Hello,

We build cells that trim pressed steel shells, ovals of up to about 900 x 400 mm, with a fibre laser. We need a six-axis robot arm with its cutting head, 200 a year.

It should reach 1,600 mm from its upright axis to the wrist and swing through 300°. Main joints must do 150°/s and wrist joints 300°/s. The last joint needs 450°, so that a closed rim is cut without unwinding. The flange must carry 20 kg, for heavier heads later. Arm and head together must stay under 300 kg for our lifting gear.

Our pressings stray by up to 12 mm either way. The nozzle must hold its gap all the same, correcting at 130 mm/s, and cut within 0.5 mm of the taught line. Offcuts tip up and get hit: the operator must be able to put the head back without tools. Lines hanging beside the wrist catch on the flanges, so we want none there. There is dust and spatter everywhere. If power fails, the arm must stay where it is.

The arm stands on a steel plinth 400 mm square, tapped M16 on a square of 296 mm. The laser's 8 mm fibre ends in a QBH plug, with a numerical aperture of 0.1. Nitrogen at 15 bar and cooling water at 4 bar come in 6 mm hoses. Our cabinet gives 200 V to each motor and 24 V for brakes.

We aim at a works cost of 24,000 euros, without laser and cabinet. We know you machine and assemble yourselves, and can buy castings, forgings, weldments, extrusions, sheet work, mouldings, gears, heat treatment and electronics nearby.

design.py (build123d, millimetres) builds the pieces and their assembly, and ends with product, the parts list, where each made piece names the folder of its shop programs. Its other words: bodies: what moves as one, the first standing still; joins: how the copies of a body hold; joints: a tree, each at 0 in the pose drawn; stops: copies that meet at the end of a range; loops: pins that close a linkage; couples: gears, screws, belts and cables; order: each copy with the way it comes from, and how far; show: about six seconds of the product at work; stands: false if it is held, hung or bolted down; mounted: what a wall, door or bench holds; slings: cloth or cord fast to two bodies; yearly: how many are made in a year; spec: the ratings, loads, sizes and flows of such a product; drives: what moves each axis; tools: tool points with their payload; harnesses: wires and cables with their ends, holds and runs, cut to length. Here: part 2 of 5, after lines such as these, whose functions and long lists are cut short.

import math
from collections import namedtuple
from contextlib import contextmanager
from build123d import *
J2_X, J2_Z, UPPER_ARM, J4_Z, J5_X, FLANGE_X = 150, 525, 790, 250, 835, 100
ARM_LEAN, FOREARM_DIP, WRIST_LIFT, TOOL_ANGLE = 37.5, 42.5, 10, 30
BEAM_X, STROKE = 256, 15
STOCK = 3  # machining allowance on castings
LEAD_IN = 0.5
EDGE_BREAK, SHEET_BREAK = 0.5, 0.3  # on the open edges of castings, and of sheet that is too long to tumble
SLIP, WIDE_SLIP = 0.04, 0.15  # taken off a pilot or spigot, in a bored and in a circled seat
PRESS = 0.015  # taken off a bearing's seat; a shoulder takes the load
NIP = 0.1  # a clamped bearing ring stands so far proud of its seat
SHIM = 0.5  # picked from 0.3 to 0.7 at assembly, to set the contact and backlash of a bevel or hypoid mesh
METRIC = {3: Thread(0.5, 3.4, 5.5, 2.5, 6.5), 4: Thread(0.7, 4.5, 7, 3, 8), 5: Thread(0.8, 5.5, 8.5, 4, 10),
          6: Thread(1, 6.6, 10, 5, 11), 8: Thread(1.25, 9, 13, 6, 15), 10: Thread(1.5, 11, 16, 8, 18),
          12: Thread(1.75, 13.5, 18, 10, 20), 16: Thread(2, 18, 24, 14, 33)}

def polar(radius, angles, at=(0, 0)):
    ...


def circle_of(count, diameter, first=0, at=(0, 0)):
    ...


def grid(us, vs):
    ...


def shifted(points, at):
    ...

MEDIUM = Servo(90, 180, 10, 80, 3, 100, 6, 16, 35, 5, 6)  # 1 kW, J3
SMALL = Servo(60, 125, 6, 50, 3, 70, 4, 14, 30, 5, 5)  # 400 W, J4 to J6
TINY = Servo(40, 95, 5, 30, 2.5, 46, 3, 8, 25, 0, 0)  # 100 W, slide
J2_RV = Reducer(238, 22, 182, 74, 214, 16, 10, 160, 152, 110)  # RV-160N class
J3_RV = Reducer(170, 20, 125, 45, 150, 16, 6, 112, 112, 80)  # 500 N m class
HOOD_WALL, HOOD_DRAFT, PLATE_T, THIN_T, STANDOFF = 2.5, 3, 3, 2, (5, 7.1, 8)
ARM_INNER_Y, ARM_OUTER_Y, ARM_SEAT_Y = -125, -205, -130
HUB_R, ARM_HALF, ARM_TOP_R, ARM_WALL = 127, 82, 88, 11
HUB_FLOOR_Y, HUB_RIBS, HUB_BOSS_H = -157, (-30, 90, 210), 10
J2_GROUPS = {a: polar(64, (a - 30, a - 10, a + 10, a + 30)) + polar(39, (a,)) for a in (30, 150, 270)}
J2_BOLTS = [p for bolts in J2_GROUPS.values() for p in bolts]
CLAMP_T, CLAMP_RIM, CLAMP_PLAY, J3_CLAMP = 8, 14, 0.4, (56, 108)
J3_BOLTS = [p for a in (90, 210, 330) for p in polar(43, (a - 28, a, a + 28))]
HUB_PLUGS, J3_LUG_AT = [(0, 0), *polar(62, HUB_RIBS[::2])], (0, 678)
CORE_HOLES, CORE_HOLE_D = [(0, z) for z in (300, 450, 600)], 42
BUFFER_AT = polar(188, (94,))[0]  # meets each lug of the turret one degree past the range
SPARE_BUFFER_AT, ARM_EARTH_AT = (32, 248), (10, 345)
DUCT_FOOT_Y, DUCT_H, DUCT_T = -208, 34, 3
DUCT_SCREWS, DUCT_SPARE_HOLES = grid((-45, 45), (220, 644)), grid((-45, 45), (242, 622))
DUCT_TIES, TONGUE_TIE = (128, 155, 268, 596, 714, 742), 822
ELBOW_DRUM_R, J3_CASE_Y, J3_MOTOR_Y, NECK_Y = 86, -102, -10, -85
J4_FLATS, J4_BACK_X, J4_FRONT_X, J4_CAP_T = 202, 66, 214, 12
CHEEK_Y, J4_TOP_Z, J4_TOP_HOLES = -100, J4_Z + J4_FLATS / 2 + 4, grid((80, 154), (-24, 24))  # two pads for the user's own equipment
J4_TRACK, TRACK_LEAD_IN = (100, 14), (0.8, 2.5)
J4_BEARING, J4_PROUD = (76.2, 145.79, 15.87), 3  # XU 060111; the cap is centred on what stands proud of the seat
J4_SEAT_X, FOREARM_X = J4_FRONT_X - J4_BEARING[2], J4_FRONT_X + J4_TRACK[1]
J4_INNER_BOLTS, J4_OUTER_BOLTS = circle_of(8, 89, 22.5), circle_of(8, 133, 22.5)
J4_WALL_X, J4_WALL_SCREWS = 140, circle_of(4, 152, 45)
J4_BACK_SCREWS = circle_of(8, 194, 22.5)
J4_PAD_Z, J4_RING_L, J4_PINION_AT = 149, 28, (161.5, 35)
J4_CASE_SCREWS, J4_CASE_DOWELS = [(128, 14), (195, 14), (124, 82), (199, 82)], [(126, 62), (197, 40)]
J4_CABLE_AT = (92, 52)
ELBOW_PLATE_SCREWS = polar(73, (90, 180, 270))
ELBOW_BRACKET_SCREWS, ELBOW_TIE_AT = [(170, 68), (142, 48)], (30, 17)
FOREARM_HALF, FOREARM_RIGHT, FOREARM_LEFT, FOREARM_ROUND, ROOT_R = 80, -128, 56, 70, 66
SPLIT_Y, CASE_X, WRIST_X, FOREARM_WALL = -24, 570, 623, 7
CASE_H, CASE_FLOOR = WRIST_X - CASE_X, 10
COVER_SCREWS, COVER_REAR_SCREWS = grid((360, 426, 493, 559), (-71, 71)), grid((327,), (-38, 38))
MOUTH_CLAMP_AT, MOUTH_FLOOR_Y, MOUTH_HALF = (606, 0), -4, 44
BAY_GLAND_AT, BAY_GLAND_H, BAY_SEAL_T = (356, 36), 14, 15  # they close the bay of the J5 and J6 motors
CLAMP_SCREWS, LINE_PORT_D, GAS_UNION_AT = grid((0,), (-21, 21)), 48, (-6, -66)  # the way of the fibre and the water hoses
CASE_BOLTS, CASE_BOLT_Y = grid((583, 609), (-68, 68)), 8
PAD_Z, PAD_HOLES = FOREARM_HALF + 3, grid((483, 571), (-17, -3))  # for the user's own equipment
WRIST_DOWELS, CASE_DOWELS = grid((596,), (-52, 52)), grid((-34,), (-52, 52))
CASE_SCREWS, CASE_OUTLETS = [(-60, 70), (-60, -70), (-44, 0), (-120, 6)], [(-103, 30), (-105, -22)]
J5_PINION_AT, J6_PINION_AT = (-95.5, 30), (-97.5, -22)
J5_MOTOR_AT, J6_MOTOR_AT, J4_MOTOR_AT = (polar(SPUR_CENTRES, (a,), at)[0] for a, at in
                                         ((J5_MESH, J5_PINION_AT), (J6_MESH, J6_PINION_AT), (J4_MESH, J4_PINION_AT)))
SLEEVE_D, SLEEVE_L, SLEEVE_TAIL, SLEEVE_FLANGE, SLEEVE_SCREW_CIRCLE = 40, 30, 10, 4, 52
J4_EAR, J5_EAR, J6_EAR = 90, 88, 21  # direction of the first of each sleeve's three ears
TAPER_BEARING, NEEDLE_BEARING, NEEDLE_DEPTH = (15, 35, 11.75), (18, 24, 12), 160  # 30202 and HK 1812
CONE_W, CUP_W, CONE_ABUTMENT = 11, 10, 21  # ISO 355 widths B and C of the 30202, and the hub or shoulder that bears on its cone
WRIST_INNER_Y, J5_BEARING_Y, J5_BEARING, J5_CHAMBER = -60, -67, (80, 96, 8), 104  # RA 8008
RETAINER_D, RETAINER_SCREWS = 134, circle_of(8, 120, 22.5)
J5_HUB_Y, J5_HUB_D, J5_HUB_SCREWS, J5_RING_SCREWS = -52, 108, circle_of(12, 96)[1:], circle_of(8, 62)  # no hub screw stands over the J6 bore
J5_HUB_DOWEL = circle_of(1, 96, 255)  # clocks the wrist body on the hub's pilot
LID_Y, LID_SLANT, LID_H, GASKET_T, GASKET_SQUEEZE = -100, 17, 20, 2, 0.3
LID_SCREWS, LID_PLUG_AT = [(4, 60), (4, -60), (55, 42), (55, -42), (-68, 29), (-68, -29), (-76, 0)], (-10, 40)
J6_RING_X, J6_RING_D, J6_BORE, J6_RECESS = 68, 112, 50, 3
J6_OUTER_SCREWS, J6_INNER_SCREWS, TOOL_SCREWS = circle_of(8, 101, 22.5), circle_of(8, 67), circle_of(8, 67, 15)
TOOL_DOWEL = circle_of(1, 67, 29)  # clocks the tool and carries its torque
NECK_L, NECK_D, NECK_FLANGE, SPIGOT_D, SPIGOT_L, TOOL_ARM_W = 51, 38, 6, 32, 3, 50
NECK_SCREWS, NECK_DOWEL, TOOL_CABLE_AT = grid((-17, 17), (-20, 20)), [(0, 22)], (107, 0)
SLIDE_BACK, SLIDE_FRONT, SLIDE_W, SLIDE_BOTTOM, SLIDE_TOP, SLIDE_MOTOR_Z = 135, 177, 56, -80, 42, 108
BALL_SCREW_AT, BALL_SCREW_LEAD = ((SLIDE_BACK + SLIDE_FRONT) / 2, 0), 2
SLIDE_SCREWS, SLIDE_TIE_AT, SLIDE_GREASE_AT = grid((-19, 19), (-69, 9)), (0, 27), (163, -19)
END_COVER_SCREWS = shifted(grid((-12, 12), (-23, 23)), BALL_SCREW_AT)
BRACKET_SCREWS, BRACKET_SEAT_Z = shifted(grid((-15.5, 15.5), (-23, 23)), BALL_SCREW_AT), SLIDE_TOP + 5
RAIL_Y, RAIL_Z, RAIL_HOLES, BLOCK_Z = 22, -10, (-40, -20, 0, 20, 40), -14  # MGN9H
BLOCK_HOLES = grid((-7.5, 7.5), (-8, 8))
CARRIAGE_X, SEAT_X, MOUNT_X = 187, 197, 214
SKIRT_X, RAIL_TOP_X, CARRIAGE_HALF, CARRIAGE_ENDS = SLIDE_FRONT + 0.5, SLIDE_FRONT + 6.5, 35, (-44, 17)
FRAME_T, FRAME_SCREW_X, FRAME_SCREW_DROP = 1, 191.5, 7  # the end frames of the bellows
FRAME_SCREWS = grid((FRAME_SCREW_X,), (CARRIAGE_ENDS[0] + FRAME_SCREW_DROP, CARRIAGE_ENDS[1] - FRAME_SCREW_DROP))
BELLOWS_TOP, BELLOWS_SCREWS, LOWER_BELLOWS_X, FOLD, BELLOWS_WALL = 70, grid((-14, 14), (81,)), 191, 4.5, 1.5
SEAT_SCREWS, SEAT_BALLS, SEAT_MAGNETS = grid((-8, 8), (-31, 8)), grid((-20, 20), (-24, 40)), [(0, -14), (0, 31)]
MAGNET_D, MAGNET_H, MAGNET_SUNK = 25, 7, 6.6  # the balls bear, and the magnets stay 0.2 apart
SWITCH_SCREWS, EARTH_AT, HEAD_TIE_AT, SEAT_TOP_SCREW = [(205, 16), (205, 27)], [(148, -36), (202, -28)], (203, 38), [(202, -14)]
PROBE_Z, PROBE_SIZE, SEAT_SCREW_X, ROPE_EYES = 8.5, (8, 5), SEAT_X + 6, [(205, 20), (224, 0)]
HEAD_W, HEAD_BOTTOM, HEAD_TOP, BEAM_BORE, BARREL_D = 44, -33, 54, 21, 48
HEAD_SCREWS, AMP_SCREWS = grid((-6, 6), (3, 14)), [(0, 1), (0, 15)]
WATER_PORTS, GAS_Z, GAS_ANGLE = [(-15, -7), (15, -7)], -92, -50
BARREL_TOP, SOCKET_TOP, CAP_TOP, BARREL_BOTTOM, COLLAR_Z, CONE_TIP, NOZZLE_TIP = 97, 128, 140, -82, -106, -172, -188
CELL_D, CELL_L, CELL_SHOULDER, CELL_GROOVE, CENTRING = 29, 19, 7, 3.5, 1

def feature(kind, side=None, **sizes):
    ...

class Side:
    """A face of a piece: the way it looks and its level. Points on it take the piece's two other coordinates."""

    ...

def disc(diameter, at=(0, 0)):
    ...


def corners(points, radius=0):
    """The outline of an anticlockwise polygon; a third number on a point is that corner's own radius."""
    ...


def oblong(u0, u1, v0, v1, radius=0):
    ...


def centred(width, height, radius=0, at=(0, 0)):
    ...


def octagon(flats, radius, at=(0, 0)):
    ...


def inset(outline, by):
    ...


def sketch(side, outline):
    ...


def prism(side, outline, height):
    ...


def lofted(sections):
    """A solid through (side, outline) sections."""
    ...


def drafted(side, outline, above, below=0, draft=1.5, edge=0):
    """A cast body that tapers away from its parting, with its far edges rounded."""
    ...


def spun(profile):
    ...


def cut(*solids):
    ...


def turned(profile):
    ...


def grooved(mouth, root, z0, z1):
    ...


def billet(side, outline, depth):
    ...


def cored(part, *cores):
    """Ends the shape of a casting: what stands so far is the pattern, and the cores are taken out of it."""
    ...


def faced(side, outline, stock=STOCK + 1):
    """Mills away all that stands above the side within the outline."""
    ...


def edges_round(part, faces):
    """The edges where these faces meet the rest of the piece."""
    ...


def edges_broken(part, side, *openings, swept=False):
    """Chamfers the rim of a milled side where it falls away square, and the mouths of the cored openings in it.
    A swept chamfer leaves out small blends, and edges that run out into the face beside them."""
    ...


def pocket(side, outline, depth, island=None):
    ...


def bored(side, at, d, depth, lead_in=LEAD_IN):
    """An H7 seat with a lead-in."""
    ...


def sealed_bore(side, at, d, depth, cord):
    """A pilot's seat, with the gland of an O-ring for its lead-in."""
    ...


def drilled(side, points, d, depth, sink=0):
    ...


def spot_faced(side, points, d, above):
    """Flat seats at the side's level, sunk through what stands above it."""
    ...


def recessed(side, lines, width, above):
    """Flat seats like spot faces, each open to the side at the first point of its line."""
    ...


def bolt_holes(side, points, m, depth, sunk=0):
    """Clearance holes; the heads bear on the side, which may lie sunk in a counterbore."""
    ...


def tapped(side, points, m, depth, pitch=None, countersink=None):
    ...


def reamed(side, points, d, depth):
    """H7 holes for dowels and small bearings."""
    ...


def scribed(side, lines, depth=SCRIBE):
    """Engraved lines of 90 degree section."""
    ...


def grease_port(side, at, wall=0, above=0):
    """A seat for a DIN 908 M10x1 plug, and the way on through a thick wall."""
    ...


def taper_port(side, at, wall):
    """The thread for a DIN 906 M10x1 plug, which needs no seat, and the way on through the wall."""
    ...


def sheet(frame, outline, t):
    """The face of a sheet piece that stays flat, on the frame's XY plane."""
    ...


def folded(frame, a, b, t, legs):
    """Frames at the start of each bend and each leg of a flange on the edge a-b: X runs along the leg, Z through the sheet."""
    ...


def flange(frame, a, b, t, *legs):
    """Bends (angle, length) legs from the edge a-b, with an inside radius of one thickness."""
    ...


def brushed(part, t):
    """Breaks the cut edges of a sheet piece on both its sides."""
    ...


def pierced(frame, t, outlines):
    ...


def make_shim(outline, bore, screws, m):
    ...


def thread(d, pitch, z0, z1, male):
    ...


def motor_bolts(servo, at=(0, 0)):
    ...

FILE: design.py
# ================================================================ Upper arm
ARM_EARTH_SEAT, CLAMP_SEAT = Side("-Y", ARM_OUTER_Y + 0.5), Side("-Y", HUB_FLOOR_Y + CLAMP_T)


def clamp_outline(bolts, play=0):
    return [(*at, CLAMP_RIM + play) for at in bolts]


def make_j2_clamp_plate():
    with BuildPart() as plate:
        sheet(Location(), clamp_outline(J2_GROUPS[30]), CLAMP_T)
        bolt_holes(Side("+Z", CLAMP_T), J2_GROUPS[30], 12, CLAMP_T + 2)
    return plate.part


def make_j3_clamp_ring():
    with BuildPart() as plate:
        sheet(Location(), disc(J3_CLAMP[1]), CLAMP_T)
        pierced(Location(), CLAMP_T, [disc(J3_CLAMP[0])])
        bolt_holes(Side("+Z", CLAMP_T), J3_BOLTS, 10, CLAMP_T + 2)
    return plate.part


def make_upper_arm():
    inner, floor, seat, foot = Side("+Y", ARM_INNER_Y), Side("-Y", HUB_FLOOR_Y), Side("+Y", ARM_SEAT_Y), Side("-Y", DUCT_FOOT_Y)
    j3, waist = (0, UPPER_ARM), 420
    outline = [(0, 0, HUB_R), (ARM_HALF + waist, 285, -waist), (ARM_HALF + waist, 620, -waist), (*j3, ARM_TOP_R),
               (-ARM_HALF - waist, 620, -waist), (-ARM_HALF - waist, 285, -waist)]
    flank = [(ARM_INNER_Y + STOCK, 0), (-182, 1.5), (-187, 3.5), (-203, 19), (ARM_OUTER_Y, 24)]
    hub_pocket = [(0, 0, 86), (62, 60, 14), (-62, 60, 14)]
    with BuildPart() as arm:
        add(lofted([(Side("-Y", y), inset(outline, by)) for y, by in flank]))
        cut(prism(Side("+X", -100), corners([(ARM_OUTER_Y - 5, 735), (ARM_OUTER_Y + 20, 885), (ARM_OUTER_Y - 5, 885)]), 200))  # the head slopes to its end
        for mouth in (hub_pocket, disc(J3_CLAMP[1] + 8, j3)):
            cut(lofted([(floor.up(h), inset(mouth, by)) for h, by in ((0, 3), (1, 1), (4, 0), (60, -4))]))
        add([drafted(floor.up(-1), [(0, 0, 7), (*polar(88, (a,))[0], 7)], 8, draft=8, edge=2) for a in HUB_RIBS])
        add([drafted(floor.up(-1), disc(30, at), HUB_BOSS_H + STOCK + 1, draft=8) for at in HUB_PLUGS])
        add(drafted(inner.up(STOCK), centred(56, 30, 12, J3_LUG_AT), 14, draft=10, edge=3))
        add([drafted(foot.up(-12), centred(24, 52, 8, (x, z + math.copysign(11, 400 - z))), 12 + STOCK, draft=5) for x, z in DUCT_SCREWS])
        half = ARM_HALF - ARM_WALL
        section = corners([(-half, ARM_INNER_Y - ARM_WALL), (-half, -176), (20 - half, -186), (-28, ARM_OUTER_Y + ARM_WALL),
                           (28, ARM_OUTER_Y + ARM_WALL), (half - 20, -186), (half, -176), (half, ARM_INNER_Y - ARM_WALL)], 8)
        room = prism(Side("+Z", 102), section, UPPER_ARM - 178)
        room = room.fillet(6, room.edges().group_by(Axis.Z)[0] + room.edges().group_by(Axis.Z)[-1])
        room -= drafted(Side("-Y", ARM_SEAT_Y), disc(42, BUFFER_AT), 31, draft=5)
        cored(arm, room + [prism(inner.up(35), disc(CORE_HOLE_D, at), -55) for at in CORE_HOLES])
        for half_width, *span in ((110, 150, J3_LUG_AT[1] - 18), (140, -140, 170), (110, J3_LUG_AT[1] + 18, UPPER_ARM + 100)):  # shank, hub and head
            faced(inner, oblong(-half_width, half_width, *span, 11))
        edges_broken(arm, inner, *(disc(CORE_HOLE_D, at) for at in CORE_HOLES))
        bored(inner, (0, 0), J2_RV.output, ARM_INNER_Y - ARM_SEAT_Y)
        bored(inner, j3, J3_RV.output, ARM_INNER_Y - ARM_SEAT_Y)
        tapped(inner, [BUFFER_AT], 16, 25)
        tapped(inner, [SPARE_BUFFER_AT], 16, 15)
        scribed(inner, [grid((HUB_R - 7, HUB_R + 2), (0,)), grid((0,), (UPPER_ARM + ARM_TOP_R - 7, UPPER_ARM + ARM_TOP_R + 2))], 0.8)  # J2 and J3 zero: they notch the rim
        drilled(seat, J2_BOLTS, METRIC[12].clearance, 25)
        drilled(seat, shifted(J3_BOLTS, j3), METRIC[10].clearance, 25)
        drilled(seat, [*HUB_PLUGS, j3], 6, 26)
        for bolts in J2_GROUPS.values():
            pocket(floor, clamp_outline(bolts, CLAMP_PLAY), CLAMP_T)
        pocket(floor, disc(J3_CLAMP[1] + 2 * CLAMP_PLAY, j3), CLAMP_T)
        spot_faced(floor.up(HUB_BOSS_H), HUB_PLUGS, 32, 4)
        tapped(floor.up(HUB_BOSS_H), HUB_PLUGS, 10, 10, pitch=1)
        grease_port(CLAMP_SEAT, j3)
        faced(foot, oblong(-95, 95, 160, 700, 35))
        tapped(foot, DUCT_SCREWS, 8, 15)
        tapped(foot, DUCT_SPARE_HOLES, 6, 12)
        spot_faced(ARM_EARTH_SEAT, [ARM_EARTH_AT], 16, 2)
        tapped(ARM_EARTH_SEAT, [ARM_EARTH_AT], 5, 12)
    return arm.part


DUCT = Plane((0, DUCT_FOOT_Y - DUCT_H, 0), x_dir=(1, 0, 0), z_dir=(0, -1, 0)).location


def make_cable_cover():
    start, end, half = 176, 698, 28
    edge = [(10, 80, 4), (10, 98, 1), (36, 98, 4), (36, start - 4, 2), (half - 1, start - 4), (half - 1, start), (half, start), (half, end), (half - 1, end),
            (half - 1, 704), (35, 704, 3), (35, 774, 4), (10, 774, 1), (10, TONGUE_TIE + 8, 4)]
    legs = (-90, DUCT_H - 3 * DUCT_T), (90, 19)
    with BuildPart() as cover:
        sheet(DUCT, corners(edge + [(-u, *rest) for u, *rest in reversed(edge)]), DUCT_T)
        flange(DUCT, (half, start), (half, end), DUCT_T, *legs)
        flange(DUCT, (-half, end), (-half, start), DUCT_T, *legs)
        pierced(DUCT, DUCT_T, [centred(4, 7, 1, at) for at in grid((-18, 18), DUCT_TIES)] + [disc(4, at) for at in grid((-29, -21, 21, 29), (108, 764))])
        brushed(cover, DUCT_T)
        for m, points in ((8, DUCT_SCREWS), (6, DUCT_SPARE_HOLES)):
            bolt_holes(Side("+Y", DUCT_FOOT_Y), points, m, DUCT_T + 2)
    return cover.part


# ================================================================ Elbow
J4_INLET = (Side("+Y", J4_FLATS / 2 - 1), (152, J4_Z + 26))
J3_OUTLET, J4_OUTLET = (Side("-Z", -ELBOW_DRUM_R), (0, -36)), (Side("-X", 117), (34, 132))  # for grease


def ears(at=(0, 0), first=0):
    return circle_of(3, SLEEVE_SCREW_CIRCLE, first, at)


def eared_flange(at=(0, 0), first=0):
    return [circle for ear in ears(at, first) for circle in ((*ear, 5), (*at, SLEEVE_D / 2 + 2.5))]


def make_elbow_housing():
    right, left, neck, pad = Side("-Y", J3_CASE_Y), Side("+Y", J3_MOTOR_Y), Side("-Y", NECK_Y), Side("-Z", J4_PAD_Z)
    back, front, j4 = Side("-X", J4_BACK_X), Side("+X", J4_FRONT_X - J4_PROUD), (0, J4_Z)
    barrel = [(J4_BACK_X - STOCK - 0.9, J4_FLATS, 12), (166, J4_FLATS, 12), (front.level + STOCK + 0.9, 163, 55)]
    elevation = corners([(x, J4_Z + way * flats / 2) for way in (-1, 1) for x, flats, _ in barrel[::-way]], 2.5)
    with BuildPart() as elbow:
        add(lofted([(Side("+X", x), octagon(flats, r, j4)) for x, flats, r in barrel]) & drafted(Side("-Y"), inset(elevation, 0.05), 110, 110, draft=1))
        add(drafted(Side("-Y", J3_MOTOR_Y + STOCK), disc(2 * ELBOW_DRUM_R + 4), J3_MOTOR_Y - J3_CASE_Y + 2 * STOCK))
        web = drafted(Side("-Y", -34), corners([(-30, 60), (40, -66), (190, 60), (204, 140), (76, 140), (40, 104)], 14), -34 - NECK_Y, edge=5)
        block = drafted(Side("-Y", -36), oblong(72, 208, 118, 218, 8), -36 - NECK_Y - 1, edge=3)
        for body in (web, block):
            add(body.fillet(1.5, body.edges().group_by(Axis.Y)[-1]))
        add(drafted(Side("-Y", 0), oblong(73, 207, J4_PAD_Z + 4, 190, 8), 50, 24))
        add(drafted(Side("+Z", J4_PAD_Z - STOCK), oblong(116, 207, 2, 109, 10), 21, edge=4))
        add(drafted(Side("+Z", J4_PAD_Z + 10), disc(60, J4_PINION_AT), 52))
        add(drafted(neck.up(-5), oblong(73.5, 158, 122, 228, 8), NECK_Y - CHEEK_Y + 5, edge=3))
        add([drafted(Side("-Y"), centred(20, 10, 2, (x, J4_TOP_Z - 5)), 36, 36, draft=1, edge=1) for x, _ in J4_TOP_HOLES[::2]])
        chamber_wall = Side("+X").at(*j4) * spun([(0, 80), (184, 80), (184, 136), (162, 146), (162, 210), (0, 210)])
        for window in (oblong(96, 132, 136, 221, 6), oblong(150, 195, 140, 221, 6)):
            cut(drafted(Side("+Y", CHEEK_Y - 2), window, 42, draft=2, edge=3) - chamber_wall)
            chamfer(elbow.edges(Select.NEW), EDGE_BREAK)
        j3_chamber = prism(right.up(35), disc(J3_RV.body - 2 * STOCK), -113) + prism(left.up(35), disc(MEDIUM.pilot - 10), -60)
        j4_chamber = Side("+X").at(*j4) * spun([(0, 25), (162, 25), (162, J4_WALL_X - STOCK), (138, J4_WALL_X - STOCK), (138, 178, 2), (130, 178), (114, 184.5), (114, 255), (0, 255)])
        cored(elbow, j3_chamber, j4_chamber + prism(Side("+Z", 140), disc(36, J4_CABLE_AT), 90))
        faced(right, disc(2 * ELBOW_DRUM_R + 80))
        edges_broken(elbow, right)
        sealed_bore(right, (0, 0), J3_RV.body, J3_RV.body_h + 2, 2)
        tapped(right, circle_of(J3_RV.bolts, J3_RV.bolt_circle), J3_RV.bolt, 15)
        scribed(right, [grid((0,), (ELBOW_DRUM_R - 4, ELBOW_DRUM_R + 2))], 0.8)  # J3 zero
        tapped(neck, ELBOW_BRACKET_SCREWS, 6, 12)
        tapped(Side("-Y", CHEEK_Y), grid((85,), (146, 166)), 6, 12)
        tapped(Side("+Z", J4_TOP_Z), J4_TOP_HOLES, 8, 13, countersink=10)
        for m, heights in ((6, (244, 282)), (4, (257, 269))):  # for the user's own equipment
            tapped(Side("-Y", -J4_FLATS / 2), grid((83,), heights), m, 1.5 * m)
        faced(left, disc(2 * ELBOW_DRUM_R + 30))
        edges_broken(elbow, left)
        sealed_bore(left, (0, 0), MEDIUM.pilot, MEDIUM.pilot_h + 1, 1.5)
        tapped(left, motor_bolts(MEDIUM), MEDIUM.bolt, 17)
        tapped(left, ELBOW_PLATE_SCREWS, 6, 12)
        faced(front, disc(250, j4))
        bored(front, j4, J4_BEARING[1] + SLIP, J4_BEARING[2] - J4_PROUD)
        tapped(Side("+X", J4_SEAT_X), shifted(J4_OUTER_BOLTS, j4), 6, 14.8)
        faced(back, disc(232, j4))
        edges_broken(elbow, back)
        bored(back, j4, 168, J4_WALL_X - J4_BACK_X, 1)
        tapped(back, shifted(J4_BACK_SCREWS, j4), 4, 10)
        tapped(Side("-X", J4_WALL_X), shifted(J4_WALL_SCREWS, j4), 4, 10)
        faced(pad, oblong(104, 219, -2, 121, 11))
        edges_broken(elbow, pad, swept=True)
        bored(pad, J4_PINION_AT, SLEEVE_D, 58)
        tapped(pad, ears(J4_PINION_AT, J4_EAR), 4, 10)
        reamed(pad, J4_CASE_DOWELS, 5, 6)
        tapped(pad, J4_CASE_SCREWS, 5, 14)
        grease_port(*J3_OUTLET, wall=29, above=3)
        grease_port(*J4_INLET, wall=40, above=3)
    return elbow.part


ELBOW_BRACKET = Plane((0, NECK_Y, 0), x_dir=(1, 0, 0), z_dir=(0, -1, 0)).location
ELBOW_BRACKET_EDGE, ELBOW_BRACKET_LEG = ((198, 82), (232, 82)), (-90, 44)
ELBOW_BRACKET_SHELF = folded(ELBOW_BRACKET, *ELBOW_BRACKET_EDGE, PLATE_T, [ELBOW_BRACKET_LEG])[0][1]


def make_elbow_cable_bracket():
    with BuildPart() as bracket:
        sheet(ELBOW_BRACKET, corners([(138, 32, 6), (192, 66, 3), (192, 86), (198, 86), *ELBOW_BRACKET_EDGE, (232, 112, 5), (186, 112, 8), (124, 52, 6)]), PLATE_T)
        flange(ELBOW_BRACKET, *ELBOW_BRACKET_EDGE, PLATE_T, ELBOW_BRACKET_LEG)
        pierced(ELBOW_BRACKET_SHELF, PLATE_T, [centred(9, 4, 1, at) for at in circle_of(2, 20, 90, ELBOW_TIE_AT)])
        pierced(ELBOW_BRACKET, PLATE_T, [disc(METRIC[6].clearance, at) for at in ELBOW_BRACKET_SCREWS])
    return bracket.part


def make_j4_cap():  # clamps the bearing's outer ring; its skirt stays off the housing
    seat, skirt = J4_BEARING[1] + SLIP, 0.3 - J4_PROUD
    with BuildPart() as cap:
        turned([(120, 0), (seat, 0), (seat, skirt, 0.3), (163, skirt, LEAD_IN), (160, J4_CAP_T, 1.5), (115, J4_CAP_T, LEAD_IN), (115, 3), (106, 3), (106, 1), (120, 1)])  # lip seal 100 x 115 x 9
        bolt_holes(Side("+Z", 6), J4_OUTER_BOLTS, 6, 7, sunk=J4_CAP_T - 6)
        scribed(Side("+Z", J4_CAP_T), [grid((0,), (64, 78))])  # J4 zero
    return cap.part


def make_j4_seal_ring():  # the hardened and ground track of the lip seal
    bore, (d, width) = J4_BEARING[0], J4_TRACK
    with BuildPart() as track:
        turned([(bore, 0), (d - 2 * TRACK_LEAD_IN[0], 0), (d, TRACK_LEAD_IN[1]), (d, width), (bore, width)])
        bolt_holes(Side("+Z", width), J4_INNER_BOLTS, 6, width + 1)
    return track.part


def make_j4_ring_shim():
    return make_shim(disc(102), J4_BEARING[0], J4_INNER_BOLTS, 6)


def make_j4_seal_plate():
    with BuildPart() as plate:
        turned([(74, 0), (168 - WIDE_SLIP, 0, LEAD_IN), (168 - WIDE_SLIP, 5, LEAD_IN), (98, 5), (98, 10, LEAD_IN), (85, 10, LEAD_IN), (85, 2), (74, 2)])  # lip seal 70 x 85 x 8
        bolt_holes(Side("+Z", 5), J4_WALL_SCREWS, 4, 6)
    return plate.part


def make_j4_pipe():
    pilot = J4_BEARING[0] - SLIP
    with BuildPart() as pipe:
        turned([(62, -52, 2), (70, -52, 1), (70, -4), (100, -4, LEAD_IN), (100, 0), (pilot, 0), (pilot, 52.5, LEAD_IN), (62, 52.5, 2)])
        bolt_holes(Side("-Z", -4), J4_INNER_BOLTS, 6, 5)
    return pipe.part


def make_j4_back_plate():
    with BuildPart() as plate:
        sheet(Location(), octagon(J4_FLATS, 12), PLATE_T)
        pierced(Location(), PLATE_T, [disc(LINE_PORT_D), disc(14.5, GAS_UNION_AT), *(disc(METRIC[4].clearance, at) for at in J4_BACK_SCREWS)])
    return plate.part


def gear_room(pinion_at, motor_at):
    return [(*pinion_at, 23), (*motor_at, 19)]


def motor_seat(side, at):
    sealed_bore(side, at, SMALL.pilot, SMALL.pilot_h + 0.5, 1.5)
    bored(side.up(-SMALL.pilot_h - 0.5), at, 36, CASE_FLOOR - SMALL.pilot_h, 0)
    tapped(side, motor_bolts(SMALL, at), SMALL.bolt, 7)


J4_TIE_SEAT, J4_TIES = J4_OUTLET[0], grid((46, 68), (108,))


def make_j4_gear_case():
    top, bottom = Side("+Z", J4_PAD_Z), Side("-Z", J4_PAD_Z - CASE_H)
    with BuildPart() as case:
        billet(top, oblong(117, 206, 3, 108, 10), CASE_H)
        pocket(top, gear_room(J4_PINION_AT, J4_MOTOR_AT), CASE_H - CASE_FLOOR)
        pocket(top, inset(eared_flange(J4_PINION_AT, J4_EAR), -1), 10)
        reamed(top, J4_CASE_DOWELS, 5, 7)
        motor_seat(bottom, J4_MOTOR_AT)
        bolt_holes(bottom.up(-5), J4_CASE_SCREWS, 5, CASE_H - 4, sunk=5)
        tapped(J4_TIE_SEAT, J4_TIES, 5, 9)
        grease_port(*J4_OUTLET, wall=24)
    return case.part


# ================================================================ Forearm
# x, half height, right side, its radius, left side, half height of the left flat, its corner radius
FOREARM_ROWS = [(FOREARM_X - STOCK, ROOT_R, -ROOT_R, 63, ROOT_R, 3, 62), (272, 68, -74, 63, 64, 8, 50), (305, 74, -95, 66, 60, 16, 30),
                (345, FOREARM_HALF, -114, FOREARM_ROUND, FOREARM_LEFT, 22, 16), (385, FOREARM_HALF, -124, FOREARM_ROUND, FOREARM_LEFT, 22, 16),
                (430, FOREARM_HALF, FOREARM_RIGHT, FOREARM_ROUND, FOREARM_LEFT, 22, 16)]


def forearm_section(x, half, right, round_r, left, flat, r, wall=0):
    shoulder = left - r - (half - r - flat)
    crest = half - r + (shoulder - right - round_r) * math.tan(math.radians(1.2))  # top and bottom are drafted from the parting
    outline = [(left - r, -flat, r), (left - r, flat, r), (shoulder, crest, r), (right + round_r, half - round_r, round_r),
               (right + round_r, round_r - half, round_r), (shoulder, -crest, r)]
    return Side("+X", x), inset(outline, wall)


def forearm_skin(end, wall=0, first=0):
    return lofted([forearm_section(*row, wall) for row in (*FOREARM_ROWS[first:], (end, *FOREARM_ROWS[-1][1:]))])

def wrist_section(inner_y, wall=0, corner=0):
    """The rounded right side of the forearm, cut off at inner_y."""
    y, z, half = FOREARM_RIGHT + FOREARM_ROUND, FOREARM_HALF - FOREARM_ROUND, FOREARM_HALF - wall - corner
    return [(inner_y - corner, -half, corner), (inner_y - corner, half, corner), (y, z, FOREARM_ROUND - wall), (y, -z, FOREARM_ROUND - wall)]


BAY_GLAND_THREAD = thread(25, 1.5, 0, -FOREARM_WALL, True)
COVER_NOTCH = corners([(308, -38), (366, -106), (700, -106), (700, 106), (366, 106), (308, 38)], 26)


def make_forearm():
    split, root, floor, below = Side("-Y", SPLIT_Y), Side("-X", FOREARM_X), Side("+Y", MOUTH_FLOOR_Y), Side("+Z", -100)
    way = [(700, MOUTH_HALF), (545, MOUTH_HALF, 60), (470, 58, 60), (276, 58)]  # narrows, so that two deep cheeks carry the wrist
    with BuildPart() as forearm:
        add(forearm_skin(WRIST_X))
        add([drafted(Side("-Y"), centred(16, 12, 3, (x, PAD_Z - 6)), 26, 5, draft=1, edge=2) for x, _ in PAD_HOLES[::2]])
        cut(drafted(split.up(STOCK), inset(COVER_NOTCH, STOCK), 120, draft=-1))
        cut(prism(below, corners([(528, 70), (540, 44), (WRIST_X + 23, -2), (700, -2), (700, 70)], 12), 200))  # the harness's mouth
        room = drafted(Side("+Y"), corners(way + [(x, -z, *r) for x, z, *r in reversed(way)], 10), 70, -SPLIT_Y - FOREARM_WALL)
        room += drafted(Side("-Y"), oblong(277, 301, -46, 46, 8), 100) - prism(root, centred(72, 58, 12), -100)  # lightens the root, under a bridge
        room &= forearm_skin(WRIST_X + 40, FOREARM_WALL, first=1)
        room -= prism(below, corners([(460, SPLIT_Y), (700, SPLIT_Y), (700, MOUTH_FLOOR_Y), (550, MOUTH_FLOOR_Y, 60)]), 200)
        throat = lofted([(root.up(h), disc(62, (y, 0))) for h, y in ((40, 0), (-22, 0), (-112, 16))])  # leads the harnesses onto the floor without a step
        cored(forearm, room + throat)
        lips = forearm.faces().filter_by(lambda face: face.center().X > 530 and face.normal_at().X > 0.3)
        chamfer(edges_round(forearm, lips), EDGE_BREAK)  # the mouth is dressed when the core's flash is ground off
        faced(split, COVER_NOTCH, 92)
        fillet([edge for edge in forearm.edges(Select.NEW) if edge.center().Y < SPLIT_Y - 1], 0.3)  # the thin lip at the cover's seam is dressed by hand
        edges_broken(forearm, split, swept=True)
        tapped(split, COVER_SCREWS + COVER_REAR_SCREWS, 5, 11)
        tapped(split, [BAY_GLAND_AT], BAY_GLAND_THREAD["d"], FOREARM_WALL + 3, pitch=BAY_GLAND_THREAD["pitch"])
        reamed(split, WRIST_DOWELS, 8, 10)
        tapped(Side("+Z", PAD_Z), PAD_HOLES, 5, 8, countersink=6.5)
        bolt_holes(Side("+Y", CASE_BOLT_Y), CASE_BOLTS, 8, CASE_BOLT_Y - SPLIT_Y + 2, sunk=20)
        tapped(floor, shifted(CLAMP_SCREWS, MOUTH_CLAMP_AT), 4, 9)
        faced(root, disc(190))
        edges_broken(forearm, root)
        bored(root, (0, 0), J4_BEARING[0], 5)
        tapped(root, J4_INNER_BOLTS, 6, 16)
        scribed(root, [grid((0,), (58, 70))], 0.8)  # J4 zero: it notches the rim
    return forearm.part


COVER_SEAT_Y, COVER_REAR_SEAT_Y, COVER_WALL = -66, -81, 4.5
COVER_VENTS = [(1, 14, -121), (18, 10, -120), (56, 10, -96), (-56, 10, -96)]  # notches in the front edge: height, width and floor


def make_motor_cover():
    rim, wall = Side("-Y", SPLIT_Y + STOCK), COVER_WALL
    with BuildPart() as cover:
        add(forearm_skin(CASE_X - 1) & drafted(rim, inset(COVER_NOTCH, 0.8), 120, draft=1))
        room = forearm_skin(CASE_X + 10, wall) & drafted(rim.up(-1), inset(COVER_NOTCH, wall + 1), 120, draft=1)
        for x, z in COVER_SCREWS:
            room -= drafted(rim.up(-2), [(x, z, 6), (x, z * 1.3, 9)], 120, draft=-1)
        for x, z in COVER_REAR_SCREWS:
            room -= drafted(rim.up(-2), [(x, z, 7), (x - 20, z * 1.3, 9)], 120, draft=-1)
        cored(cover, room)
        faced(Side("+Y", SPLIT_Y), oblong(260, 620, -125, 125, 35))
        recessed(Side("-Y", COVER_SEAT_Y), [((x, z + math.copysign(16, z)), (x, z)) for x, z in COVER_SCREWS], METRIC[5].counterbore, 40)
        bolt_holes(Side("-Y", COVER_SEAT_Y), COVER_SCREWS, 5, 46)
        bolt_holes(Side("-Y", COVER_REAR_SEAT_Y), COVER_REAR_SCREWS, 5, 61, sunk=30)
        for z, d, floor in COVER_VENTS:
            spot_faced(Side("-Y", floor), [(CASE_X - 4, z)], d, floor - FOREARM_RIGHT + 1)
    return cover.part


def make_bay_seal():  # a foam wall round the two motors, behind the cover's seam and notches; cover and forearm squeeze its rim
    frame, half = Side("+X", CASE_X - BAY_SEAL_T).plane.location, SMALL.frame / 2 + 0.5
    (y5, z5), (y6, z6) = J5_MOTOR_AT, J6_MOTOR_AT
    opening = [(y5 + half, z6 - half), (y5 + half, z5 + half), (y5 - half, z5 + half), (-114, 36), (-114, -29), (y6 - half, z6 - half)]
    floor, boss = SPLIT_Y + 1.5, 66.5
    rim = [(floor, -boss, 0), (floor, boss, 0), (-92, boss - 10, 10), *wrist_section(floor, COVER_WALL - 2)[2:], (-92, 10 - boss, 10)]
    with BuildPart() as wall:
        sheet(frame, rim, BAY_SEAL_T)
        pierced(frame, BAY_SEAL_T, [corners(opening, 4)])
    return wall.part


def make_wrist_gear_case():
    front, rear = Side("+X", WRIST_X), Side("-X", CASE_X)
    with BuildPart() as case:
        billet(front, wrist_section(SPLIT_Y), CASE_H)
        for pinion_at, motor_at, ear in ((J5_PINION_AT, J5_MOTOR_AT, J5_EAR), (J6_PINION_AT, J6_MOTOR_AT, J6_EAR)):
            pocket(front, gear_room(pinion_at, motor_at), CASE_H - CASE_FLOOR)
            pocket(front, inset(eared_flange(pinion_at, ear), -1), 10)
            motor_seat(rear, motor_at)
        bolt_holes(rear.up(-13), CASE_SCREWS, 6, CASE_H - 12, sunk=13)
        for at in CASE_OUTLETS:
            grease_port(rear, at)
        tapped(Side("+Y", SPLIT_Y), CASE_BOLTS, 8, 20)
        reamed(Side("+Y", SPLIT_Y), WRIST_DOWELS, 8, 11)
        reamed(front, CASE_DOWELS, 5, 7)
    return case.part


# ================================================================ Wrist
LID = Pos(J5_X, LID_Y, 0) * Rot(0, 0, LID_SLANT) * Rot(90, 0, 0)
LID_OUTLINE = [(14, 0, 68), (-63, 10, 29), (-63, -10, 29)]
LID_OPENING = [(3, 0, 52), (-3, 0, 52)]
WRIST_INLET, WRIST_TOP, WRIST_TOP_SCREW = (Side("+Y", WRIST_INNER_Y), (732, 42)), Side("+Z", FOREARM_HALF), [(654, -50)]
J6_PORTS = [(Side("+Y", J6_RING_D / 2 + 2, Rot(angle, 0, 0)), (46, 0)) for angle in (-25, 45, 90)]  # grease in, grease out and vent


def make_wrist_housing():
    rear, inner, lid, j5 = Side("-X", WRIST_X), Side("+Y", WRIST_INNER_Y), Side("+Z", 0, LID), (J5_X, 0)
    pinions, parting, back, face = (J5_PINION_AT, J6_PINION_AT), Side("+Z"), WRIST_X - STOCK, WRIST_INNER_Y + STOCK
    slant = [tuple(lid.up(STOCK).point(u))[:2] for u in (-83, 100)]
    plan = corners([(back, slant[0][1]), *slant, (slant[1][0], face), (700, face, 40), (640, SPLIT_Y - 1, 8), (back, SPLIT_Y - 1)], 2)
    with BuildPart() as housing:
        extrude(sketch(rear.up(STOCK + 1), wrist_section(SPLIT_Y + 1, corner=3)), 310, dir=(1, 0, 0))
        add(prism(Side("-Y", 0), [(*j5, FOREARM_HALF + 1), (500, 0, 120)], 150), mode=Mode.INTERSECT)
        add(drafted(parting, inset(plan, -0.7), 90, 90, draft=1), mode=Mode.INTERSECT)
        add(drafted(parting, corners([(632, -62), (708, -62), (708, -46), (632, -25)], 6), 13, 13, draft=3, edge=4))
        room = prism(Side("+X", 668), corners([(-68, -62), (-68, 62), (-92, 58), (-119, 26), (-119, -26), (-92, -58)], 12), 80)
        chamber = prism(Side("-Y", -81), disc(J5_CHAMBER - 2 * STOCK, j5), 75) + prism(inner.up(35), disc(82, j5), -60)
        shaft_way = spun([(0, -188), (18, -188), (18, -60), (SLEEVE_D - 2 * STOCK, -60), (SLEEVE_D - 2 * STOCK, 35), (0, 35)])
        cored(housing, room + chamber + [rear.at(*at) * shaft_way for at in pinions])
        faced(inner, oblong(712, 960, -125, 125, 35))
        edges_broken(housing, inner)
        bored(inner, j5, RETAINER_D, WRIST_INNER_Y - J5_BEARING_Y + NIP)
        bored(Side("+Y", J5_BEARING_Y - NIP), j5, J5_BEARING[1], J5_BEARING[2] - NIP)
        bored(Side("+Y", J5_BEARING_Y - J5_BEARING[2]), j5, 90, 7, 0)
        tapped(Side("+Y", J5_BEARING_Y - NIP), shifted(RETAINER_SCREWS, j5), 4, 9)
        scribed(inner, [grid((J5_X - 78, J5_X - 69), (0,))])  # J5 zero
        faced(rear, oblong(-170, 20, -125, 125, 35))
        for at, ear in zip(pinions, (J5_EAR, J6_EAR)):
            bored(rear, at, SLEEVE_D, SLEEVE_L + 2)
            tapped(rear, ears(at, ear), 4, 10)
        reamed(rear.up(-120), pinions, NEEDLE_BEARING[1], 62)  # in line with the sleeves' seats
        reamed(rear, CASE_DOWELS, 5, 6)
        grease_port(*WRIST_INLET)
        tapped(WRIST_TOP, WRIST_TOP_SCREW, 6, 12)
        tapped(rear, CASE_SCREWS, 6, 17)
        faced(lid, oblong(-150, 130, -125, 125, 35))
        bored(Side("-Y", -122), j5, J5_CHAMBER, 44, 0)
        tapped(lid, LID_SCREWS, 4, 8)
    return housing.part


def make_wrist_gasket():
    with BuildPart() as gasket:
        sheet(Location(), inset(LID_OUTLINE, -1), GASKET_T)
        pierced(Location(), GASKET_T, [LID_OPENING, *(disc(METRIC[4].clearance, at) for at in LID_SCREWS)])
    return gasket.part


def make_wrist_cover():
    crown = [(31, 0, 46), (28, 1, 45), (28, -1, 45)]
    between = [[a + (b - a) * 0.3 for a, b in zip(low, high)] for low, high in zip(LID_OUTLINE, crown)]
    with BuildPart() as cover:
        add(lofted([(Side("+Z", -STOCK), LID_OUTLINE), (Side("+Z", 6), inset(LID_OUTLINE, 0.6)), (Side("+Z", 13), between), (Side("+Z", LID_H), crown)]))
        room = lofted([(Side("+Z", z), disc(d, (x, 0))) for z, d, x in ((-28, 96, 4), (-STOCK, 102, 4), (6, 84, 4), (12, 56, 16))])
        cored(cover, room - drafted(Side("-Z", 14), disc(30, LID_PLUG_AT), 18, draft=3))
        faced(Side("-Z", 0), oblong(-135, 125, -110, 110, 35))
        bolt_holes(Side("+Z", 4), LID_SCREWS, 4, 5, sunk=LID_H - 4)
        spot_faced(Side("+Z", 10), [LID_PLUG_AT], 26, 10)
        tapped(Side("+Z", 10), [LID_PLUG_AT], 18, 13, pitch=1.5)
    return cover.part


def make_short_pinion_sleeve():  # seats for two taper roller bearings, back to back; its flange is screwed down on a shim
    outside, seat, width, back = SLEEVE_D - SLIP, TAPER_BEARING[1] - PRESS, TAPER_BEARING[2], Side("-Z", -SHIM - SLEEVE_FLANGE)
    with BuildPart() as sleeve:
        turned([(seat, -SLEEVE_TAIL, 0.3), (outside, -SLEEVE_TAIL, LEAD_IN), (outside, back.level), (63, back.level), (63, -SHIM), (outside, -SHIM), (outside, SLEEVE_L, 1),
                (seat, SLEEVE_L, 0.3), (seat, SLEEVE_L - width), (30, SLEEVE_L - width), (30, width - SLEEVE_TAIL), (seat, width - SLEEVE_TAIL)])
        pocket(back, disc(90), SLEEVE_FLANGE + 0.5, island=eared_flange())
        bolt_holes(back, ears(), 4, SLEEVE_FLANGE + 1)
    return sleeve.part


def make_pinion_shim():
    return make_shim(eared_flange(), SLEEVE_D, ears(), 4)


def make_j5_ring_shim():
    return make_shim(disc(85), 46, J5_RING_SCREWS, 4)


def make_mitre_ring_shim():
    return make_shim(disc(76), 55, J6_INNER_SCREWS, 4)


def make_spacer(d, wall, length):  # between the inner rings of a bearing pair: it takes the end screw's force, and is ground to suit its pair for 0.02 of preload
    with BuildPart() as spacer:
        with BuildSketch():
            Circle(d / 2)
            Circle(d / 2 - wall, mode=Mode.SUBTRACT)
        extrude(amount=length)
        feature("tube", d=d, wall=wall, length=length)
    return spacer.part


def make_short_pinion_spacer():
    return make_spacer(20, 2.3, SLEEVE_L + SLEEVE_TAIL - 2 * CONE_W)


def make_cross_shaft_spacer():
    return make_spacer(22, 2.3, 5)


def make_j5_retainer():
    with BuildPart() as retainer:
        turned([(90, 0), (RETAINER_D - WIDE_SLIP, 0, LEAD_IN), (RETAINER_D - WIDE_SLIP, 7, LEAD_IN), (95, 7, LEAD_IN), (95, 2), (90, 2)])  # lip seal 85 x 95 x 5
        bolt_holes(Side("+Z", 2.5), RETAINER_SCREWS, 4, 3.5, sunk=4.5)
    return retainer.part


def make_j5_hub():  # carries the wrist in the J5 bearing, and the J6 cross shaft in two 7203 bearings, back to back
    flange_d, seat, bore = J5_HUB_D - SLIP, J5_BEARING[0], 40 - PRESS
    with BuildPart() as hub:
        turned([(bore, -3, 0.3), (86 - SLIP, -3, LEAD_IN), (86 - SLIP, 0), (flange_d, 0, 0.3), (flange_d, 7, LEAD_IN), (85, 7), (85, 15, LEAD_IN), (seat, 15),
                (seat, 23 - NIP, LEAD_IN), (46 - SLIP, 23 - NIP), (46 - SLIP, 26, LEAD_IN), (bore, 26, 0.3), (bore, 14), (34, 14), (34, 9), (bore, 9)])
        bolt_holes(Side("+Z", 2.5), J5_HUB_SCREWS, 4, 3.5, sunk=4.5)
        reamed(Side("+Z", 7), J5_HUB_DOWEL, 5, 8)
        tapped(Side("+Z", 23 - NIP), J5_RING_SCREWS, 4, 10)
    return hub.part


def make_wrist_body():
    hub, front, rim = Side("-Y", J5_HUB_Y), Side("+X", J6_RING_X), Side("+X", J6_RING_X + J6_RECESS)
    with BuildPart() as body:
        add(Side("+X").at() * spun([(0, 19), (96, 19), (J6_RING_D + 4, 29), (J6_RING_D + 4, 80), (0, 80)]) & drafted(Side("+Z"), oblong(19.8, rim.level + STOCK + 0.7, -70, 70, 3), 70, 70, draft=1))
        add(Side("-Y").at() * spun([(0, 20), (90, 20), (J5_HUB_D, 29), (J5_HUB_D, 60), (0, 60)]) & drafted(Side("+Z"), oblong(-70, 70, J5_HUB_Y - STOCK - 0.7, -20.8, 3), 70, 70, draft=1))
        add(drafted(Side("+Z"), oblong(53.5, 69, -14, 14, 5), 65, 72, edge=2))  # a lug above and below the rim
        way = Side("+X").at() * spun([(0, -72), (46, -70), (46, 16), (52, 19), (52, 32), (80, 32), (80, 105), (0, 108)])
        cored(body, way + Side("-Y").at() * spun([(0, 36), (79, 36), (79, 90), (0, 93)]))
        for j6_port in J6_PORTS:
            taper_port(*j6_port, 16)
        faced(rim, disc(200))
        bored(rim, (0, 0), J6_RING_D + SLIP, J6_RECESS, 0.3)  # centres the J6 bearing
        bored(front, (0, 0), 86, J6_RING_X - 29)
        bored(Side("+X", 29), (0, 0), 63, 5)  # lip seal 55 x 63 x 5
        bored(Side("+X", 24), (0, 0), 57, 6, 0)
        tapped(front, J6_OUTER_SCREWS, 5, 12)
        faced(hub, disc(J5_HUB_D + 2), 8)
        bored(hub, (0, 0), 86, -J5_HUB_Y - 33)
        tapped(hub, J5_HUB_SCREWS, 4, 11)
        reamed(hub, J5_HUB_DOWEL, 5, 7)
        scribed(hub, [grid((-56, -50), (0,))], 0.8)  # J5 zero: it notches the rim
        scribed(rim, [grid((0,), (54, 60))], 0.8)  # J6 zero
    return body.part


def make_tool_flange():
    tube_end = 22 - FLANGE_X
    with BuildPart() as tool_flange:
        turned([(J6_BORE, tube_end, 1), (55 - SLIP, tube_end, 0.8), (55 - SLIP, -12), (79, -12, LEAD_IN), (79, 0, LEAD_IN), (J6_BORE, 0, LEAD_IN)])
        bolt_holes(Side("+Z", -5), J6_INNER_SCREWS, 4, 8, sunk=5)
        tapped(Side("+Z", 0), TOOL_SCREWS, 4, 8)
        reamed(Side("+Z", 0), TOOL_DOWEL, 5, 6)
        scribed(Side("+Z", 0), [grid((0,), (38.4, 41))], 0.8)  # J6 zero: it notches the rim
    return tool_flange.part


# ================================================================ Tool bracket and slide
NECK = Pos(0, 0, -5) * Rot(0, TOOL_ANGLE, 0)  # X runs along the J6 axis


def make_tool_adapter():
    end, pilot, spigot, back, front = NECK_L + SPIGOT_L, J6_BORE - SLIP, SPIGOT_D - SLIP, Side("-Z"), Side("+Z", NECK_L)
    with BuildPart() as adapter:
        turned([(42, -3), (pilot, -3, LEAD_IN), (pilot, 0), (80, 0, LEAD_IN), (80, 10, 1), (72, 10), (72, NECK_L), (spigot, NECK_L),
                (spigot, end, LEAD_IN), (25, end, 1), (25, 12)])
        grooved(72, NECK_D, 10, NECK_L - NECK_FLANGE)
        pocket(front, disc(100), NECK_FLANGE + 0.5, island=centred(TOOL_ARM_W, 54, 6))
        drilled(front, NECK_SCREWS, METRIC[5].clearance, NECK_FLANGE + 1)
        reamed(front, NECK_DOWEL, 5, NECK_FLANGE + 1)
        drilled(back, TOOL_SCREWS, METRIC[4].clearance, 11)
        reamed(back, TOOL_DOWEL, 5, 7)
    return adapter.part


def make_tool_arm():
    top, bottom, slant, front = -2, -58, Side("-X", NECK_L, NECK), Side("+X", SLIDE_BACK)
    slant_x = lambda z: NECK_L / math.cos(math.radians(TOOL_ANGLE)) + (z - NECK.position.Z) * math.tan(math.radians(TOOL_ANGLE))
    back = SLIDE_BACK - 8
    outline = corners([(slant_x(bottom), bottom), (back, bottom, 6.5), (back, -76), (SLIDE_BACK, -76), (SLIDE_BACK, 16), (back, 16), (back, top, 6.5), (slant_x(top), top)], 1.5)
    with BuildPart() as arm:
        billet(Side("-Y", -TOOL_ARM_W / 2), outline, TOOL_ARM_W)
        for side in (Side("-Y", -TOOL_ARM_W / 2), Side("+Y", TOOL_ARM_W / 2)):
            scribed(side, [grid((slant_x(z) - 5, back - 10), (z,)) for z in (top, bottom)], 3)  # bevels the long edges
        pocket(front, oblong(-19, 19, bottom + 4, top - 6, 8.5), 65)
        pocket(front.up(-65), oblong(-12, 12, bottom + 4, top - 21, 8.5), 9)
        drilled(front, SLIDE_SCREWS, METRIC[5].clearance, 9)
        bored(slant, (0, 0), SPIGOT_D, SPIGOT_L + 1)
        spot_faced(slant.up(-26.5), [(0, 0)], 22, 26.5 - SPIGOT_L - 1)
        tapped(slant, NECK_SCREWS, 5, 11)
        reamed(slant, NECK_DOWEL, 5, 6)
        drilled(Side("+Z", top), [TOOL_CABLE_AT], 24, 8)
    return arm.part


NUT_ARM = oblong(-11.5, 11.5, BLOCK_Z - 8, BLOCK_Z + 8, 1)


def make_slide_body():
    front, top = Side("+X", SLIDE_FRONT), Side("+Z", SLIDE_TOP)
    with BuildPart() as body:
        billet(front, oblong(-SLIDE_W / 2, SLIDE_W / 2, SLIDE_BOTTOM, SLIDE_TOP, 1), SLIDE_FRONT - SLIDE_BACK)
        pocket(front, oblong(-16.5, 16.5, BLOCK_Z - 8 - STROKE, BLOCK_Z + 8 + STROKE, 4.5), 35)  # its ends stop the carriage
        pocket(front, oblong(-8.5, 8.5, 0, 21, 5.5), 30)  # nut and screw go in from the front, tightened in the carriage
        pocket(front, oblong(-5.5, 5.5, 10, SLIDE_TOP + 8, 4.5), 20)
        tapped(front, grid((-RAIL_Y, RAIL_Y), [RAIL_Z + z for z in RAIL_HOLES]), 3, 7)
        pocket(Side("-X", SLIDE_BACK), oblong(-13, 13, SLIDE_BOTTOM + 6, -46, 6.5), 35)
        tapped(Side("-X", SLIDE_BACK), [*SLIDE_SCREWS, SLIDE_TIE_AT], 5, 9.5)
        drilled(top, [BALL_SCREW_AT], 16.5, 40)
        tapped(top, BRACKET_SCREWS, 4, 10)
        for side in (Side("-Y", -SLIDE_W / 2), Side("+Y", SLIDE_W / 2)):
            pocket(side, oblong(SLIDE_BACK + 5, SLIDE_FRONT - 5, SLIDE_BOTTOM + 5, SLIDE_TOP - 10, 4.5), 1)
        tapped(Side("-Y", 1 - SLIDE_W / 2), [EARTH_AT[0]], 3, 8)
        tapped(Side("-Y", 1 - SLIDE_W / 2), [SLIDE_GREASE_AT], 5, 12.5)
        tapped(Side("+Y", SLIDE_W / 2 - 1), shifted(CLAMP_SCREWS, BALL_SCREW_AT), 4, 8)
        drilled(Side("-Z", SLIDE_BOTTOM), [BALL_SCREW_AT], 10, 44)  # old grease drains to the end cover
        tapped(Side("-Z", SLIDE_BOTTOM), END_COVER_SCREWS, 3, 7)
    return body.part


def make_slide_end_cover():  # is also the end frame of the lower bellows, and keeps spatter off it
    frame, half = Pos(0, 0, SLIDE_BOTTOM - THIN_T), SLIDE_W / 2 + 1
    with BuildPart() as cover:
        sheet(frame, oblong(SLIDE_BACK, LOWER_BELLOWS_X + 1, -half, half, 1), THIN_T)
        pierced(frame, THIN_T, [disc(METRIC[3].clearance, at) for at in END_COVER_SCREWS])
    return cover.part


def make_motor_bracket():
    top, bottom = Side("+Z", SLIDE_MOTOR_Z), Side("-Z", SLIDE_TOP)
    with BuildPart() as bracket:
        billet(top, oblong(SLIDE_BACK, SLIDE_FRONT, -SLIDE_W / 2, SLIDE_W / 2, 2), SLIDE_MOTOR_Z - SLIDE_TOP)
        bored(top, BALL_SCREW_AT, TINY.pilot, TINY.pilot_h + 0.5)
        spot_faced(Side("+Z", SLIDE_TOP + 9), [BALL_SCREW_AT], 24, SLIDE_MOTOR_Z - SLIDE_TOP - 12)
        tapped(top, motor_bolts(TINY, BALL_SCREW_AT), TINY.bolt, 8)
        spot_faced(Side("+Z", BRACKET_SEAT_Z), BRACKET_SCREWS, 7.5, SLIDE_MOTOR_Z - BRACKET_SEAT_Z)
        bored(bottom, BALL_SCREW_AT, 19, 6, 0.3)  # bearing 626
        drilled(bottom.up(-6), [BALL_SCREW_AT], 16, 4)
        drilled(bottom, BRACKET_SCREWS, METRIC[4].clearance, BRACKET_SEAT_Z - SLIDE_TOP + 1)
        tapped(Side("+X", SLIDE_FRONT), BELLOWS_SCREWS, 3, 7)
        for side in (Side("-Y", -SLIDE_W / 2), Side("+Y", SLIDE_W / 2)):
            pocket(side, centred(19, 44, 5.5, (BALL_SCREW_AT[0], 78)), 22)
            for x, _ in BRACKET_SCREWS[::2]:
                pocket(side, centred(8, 8, 2.5, (x, BRACKET_SEAT_Z + 4.2)), 5)
    return bracket.part


CARRIAGE_SIDES = Side("-Y", -CARRIAGE_HALF), Side("+Y", CARRIAGE_HALF)
BLOCK_SCREWS = [p for y in (-RAIL_Y, RAIL_Y) for p in shifted(BLOCK_HOLES, (y, BLOCK_Z))]


def make_carriage():  # its skirt closes round the guide blocks and rails, and runs just clear of the slide body
    front, tip = Side("+X", SEAT_X), BALL_SCREW_AT[0] - 11
    with BuildPart() as carriage:
        billet(Side("-X", tip), oblong(-CARRIAGE_HALF, CARRIAGE_HALF, *CARRIAGE_ENDS, 2), SEAT_X - tip)
        pocket(Side("-X", tip), oblong(-55, 55, -64, 37, 12), SKIRT_X - tip, island=NUT_ARM)
        for y in (-RAIL_Y, RAIL_Y):
            pocket(Side("-X", SKIRT_X), centred(20.6, 49, 4.5, (y, BLOCK_Z)), CARRIAGE_X - SKIRT_X)
        recessed(Side("-X", RAIL_TOP_X + 0.5), [grid((y,), (CARRIAGE_ENDS[0] - 6, CARRIAGE_ENDS[1] + 6)) for y in (-RAIL_Y, RAIL_Y)], 10, RAIL_TOP_X - SLIDE_FRONT)
        for side in CARRIAGE_SIDES:
            tapped(side, FRAME_SCREWS, 3, 7)
        bolt_holes(front.up(-4.5), BLOCK_SCREWS, 3, 6, sunk=4.5)
        tapped(front, SEAT_SCREWS, 4, 12)
        tapped(Side("+Z", BLOCK_Z + 8), [BALL_SCREW_AT], 14, 19, pitch=1)
    return carriage.part


def make_bellows_frame():  # lies on an end of the carriage, astride the rails; its ears are screwed to the carriage's sides
    half, gap, bridge, ear = CARRIAGE_HALF - FRAME_T, RAIL_Y + 5, RAIL_TOP_X + 0.5, 2 * FRAME_SCREW_X - SEAT_X
    edge = [(SEAT_X, half), (ear, half), (ear, half - 2), (SKIRT_X, half - 2), (SKIRT_X, gap), (bridge, gap)]
    with BuildPart() as frame:
        sheet(Location(), corners(edge + [(x, -y) for x, y in reversed(edge)]), FRAME_T)
        for root in (edge[:2], [(ear, -half), (SEAT_X, -half)]):
            leg = (-90, FRAME_SCREW_DROP + 3)
            flange(Location(), *root, FRAME_T, leg)
            pierced(folded(Location(), *root, FRAME_T, [leg])[0][1], FRAME_T, [disc(METRIC[3].clearance, (FRAME_SCREW_DROP - FRAME_T, SEAT_X - FRAME_SCREW_X))])
    return frame.part


def make_crash_seat():
    front = Side("+X", MOUNT_X - 1)
    with BuildPart() as seat:
        billet(front, oblong(-26, 26, -38, 47, 3), MOUNT_X - 1 - SEAT_X)
        pocket(front, oblong(-36, 8, PROBE_Z - 4.2, PROBE_Z + 4.2, 3.2), PROBE_SIZE[1])
        bolt_holes(Side("+X", SEAT_SCREW_X), SEAT_SCREWS, 4, 7, sunk=front.level - SEAT_SCREW_X)
        spot_faced(front.up(-MAGNET_SUNK), SEAT_MAGNETS, MAGNET_D + 0.1, MAGNET_SUNK)
        spot_faced(front.up(-4), SEAT_BALLS, 6.05, 4)
        tapped(Side("-Y", -26), SWITCH_SCREWS + [EARTH_AT[1]], 3, 7)
        tapped(Side("+Y", 26), [HEAD_TIE_AT], 5, 9)
        tapped(Side("+Y", 26), ROPE_EYES[:1], 4, 9)
        tapped(Side("+Z", 47), SEAT_TOP_SCREW, 4, 9)
    return seat.part


def make_head_mount():
    back = Side("-X", MOUNT_X)
    with BuildPart() as mount:
        billet(back, oblong(-26, 26, -31, 47, 3), BEAM_X - HEAD_W / 2 - MOUNT_X)
        bolt_holes(back.up(-6), HEAD_SCREWS, 4, 15, sunk=6)
        spot_faced(back.up(-MAGNET_SUNK), SEAT_MAGNETS, MAGNET_D + 0.1, MAGNET_SUNK)
        drilled(back, SEAT_BALLS, 4.5, 3)
        tapped(Side("+Y", 26), ROPE_EYES[1:], 4, 9)
    return mount.part


# ================================================================ Cutting head
BODY_THREADS = [thread(32, 1, HEAD_TOP, HEAD_TOP - 10, False)]
COLLIMATOR_THREADS = [thread(32, 1, HEAD_TOP - 8, HEAD_TOP - 2.5, True), thread(30, 1, BARREL_TOP, BARREL_TOP - 7, False)]
SOCKET_THREADS = [thread(30, 1, BARREL_TOP - 7, BARREL_TOP, True)]
CELL_THREADS = [thread(26, 0.5, CELL_L, CELL_L - 6, False)]
NOZZLE_THREADS = [thread(8, 0.75, CONE_TIP + 1.5, CONE_TIP - 2.5, True)]
CUSHION = 1.7  # lenses, upper window and focusing cell are pressed through an O-ring of 2, squeezed to this
WINDOW_D, WINDOW_T, UPPER_WINDOW_T, WINDOW_SEAL, WINDOW_SQUEEZE = 25.4, 4, 2, 3.6, 0.5
CONE_STEPS, CONE_BORE, NOZZLE_STEP = [(14, -126), (11, -144), (8.5, -154)], 7, -182  # the larger drills and where they end, 1 clear of the beam
CERAMIC_THREAD, CONTACT_AT, CONTACT_D, CONTACT_TOP = thread(14, 1, 0, 5, True), (5.4, 0), 2, -156
LEAD_SLANT, LEAD_GROOVE, LEAD_WELL_AT, LEAD_WELL_D, LEAD_ROOM = 7, (3, 49), (15.5, 0), 6, 1.5  # the way of the nozzle's lead in the cone's wall
LEAD_FLOOR = Side("+X", 0, Pos(*CONTACT_AT, CONTACT_TOP + 0.5) * Rot(0, LEAD_SLANT, 0))
WINDOW_Z, UPPER_WINDOW_Z, SENSOR_Z = BARREL_BOTTOM + WINDOW_SEAL - WINDOW_SQUEEZE, BARREL_TOP - 15, COLLAR_Z + 13
BARREL_SEAT, CONE_SEAT, DRAWER_LOCK = Side("-Z", HEAD_BOTTOM - 24), Side("-Z", BARREL_BOTTOM - 19), [(0, BARREL_BOTTOM + 12)]
PURGE_PORT, PURGE_AT = Side("+X", 21.5, Rot(0, 0, 235)), (0, HEAD_TOP + 6)
WATER_PLUG_SEAT, WATER_PLUG_AT, CAP_RING_Z = Side("+X", HEAD_W / 2 - 1), (15, WATER_PORTS[0][1]), SOCKET_TOP - 5
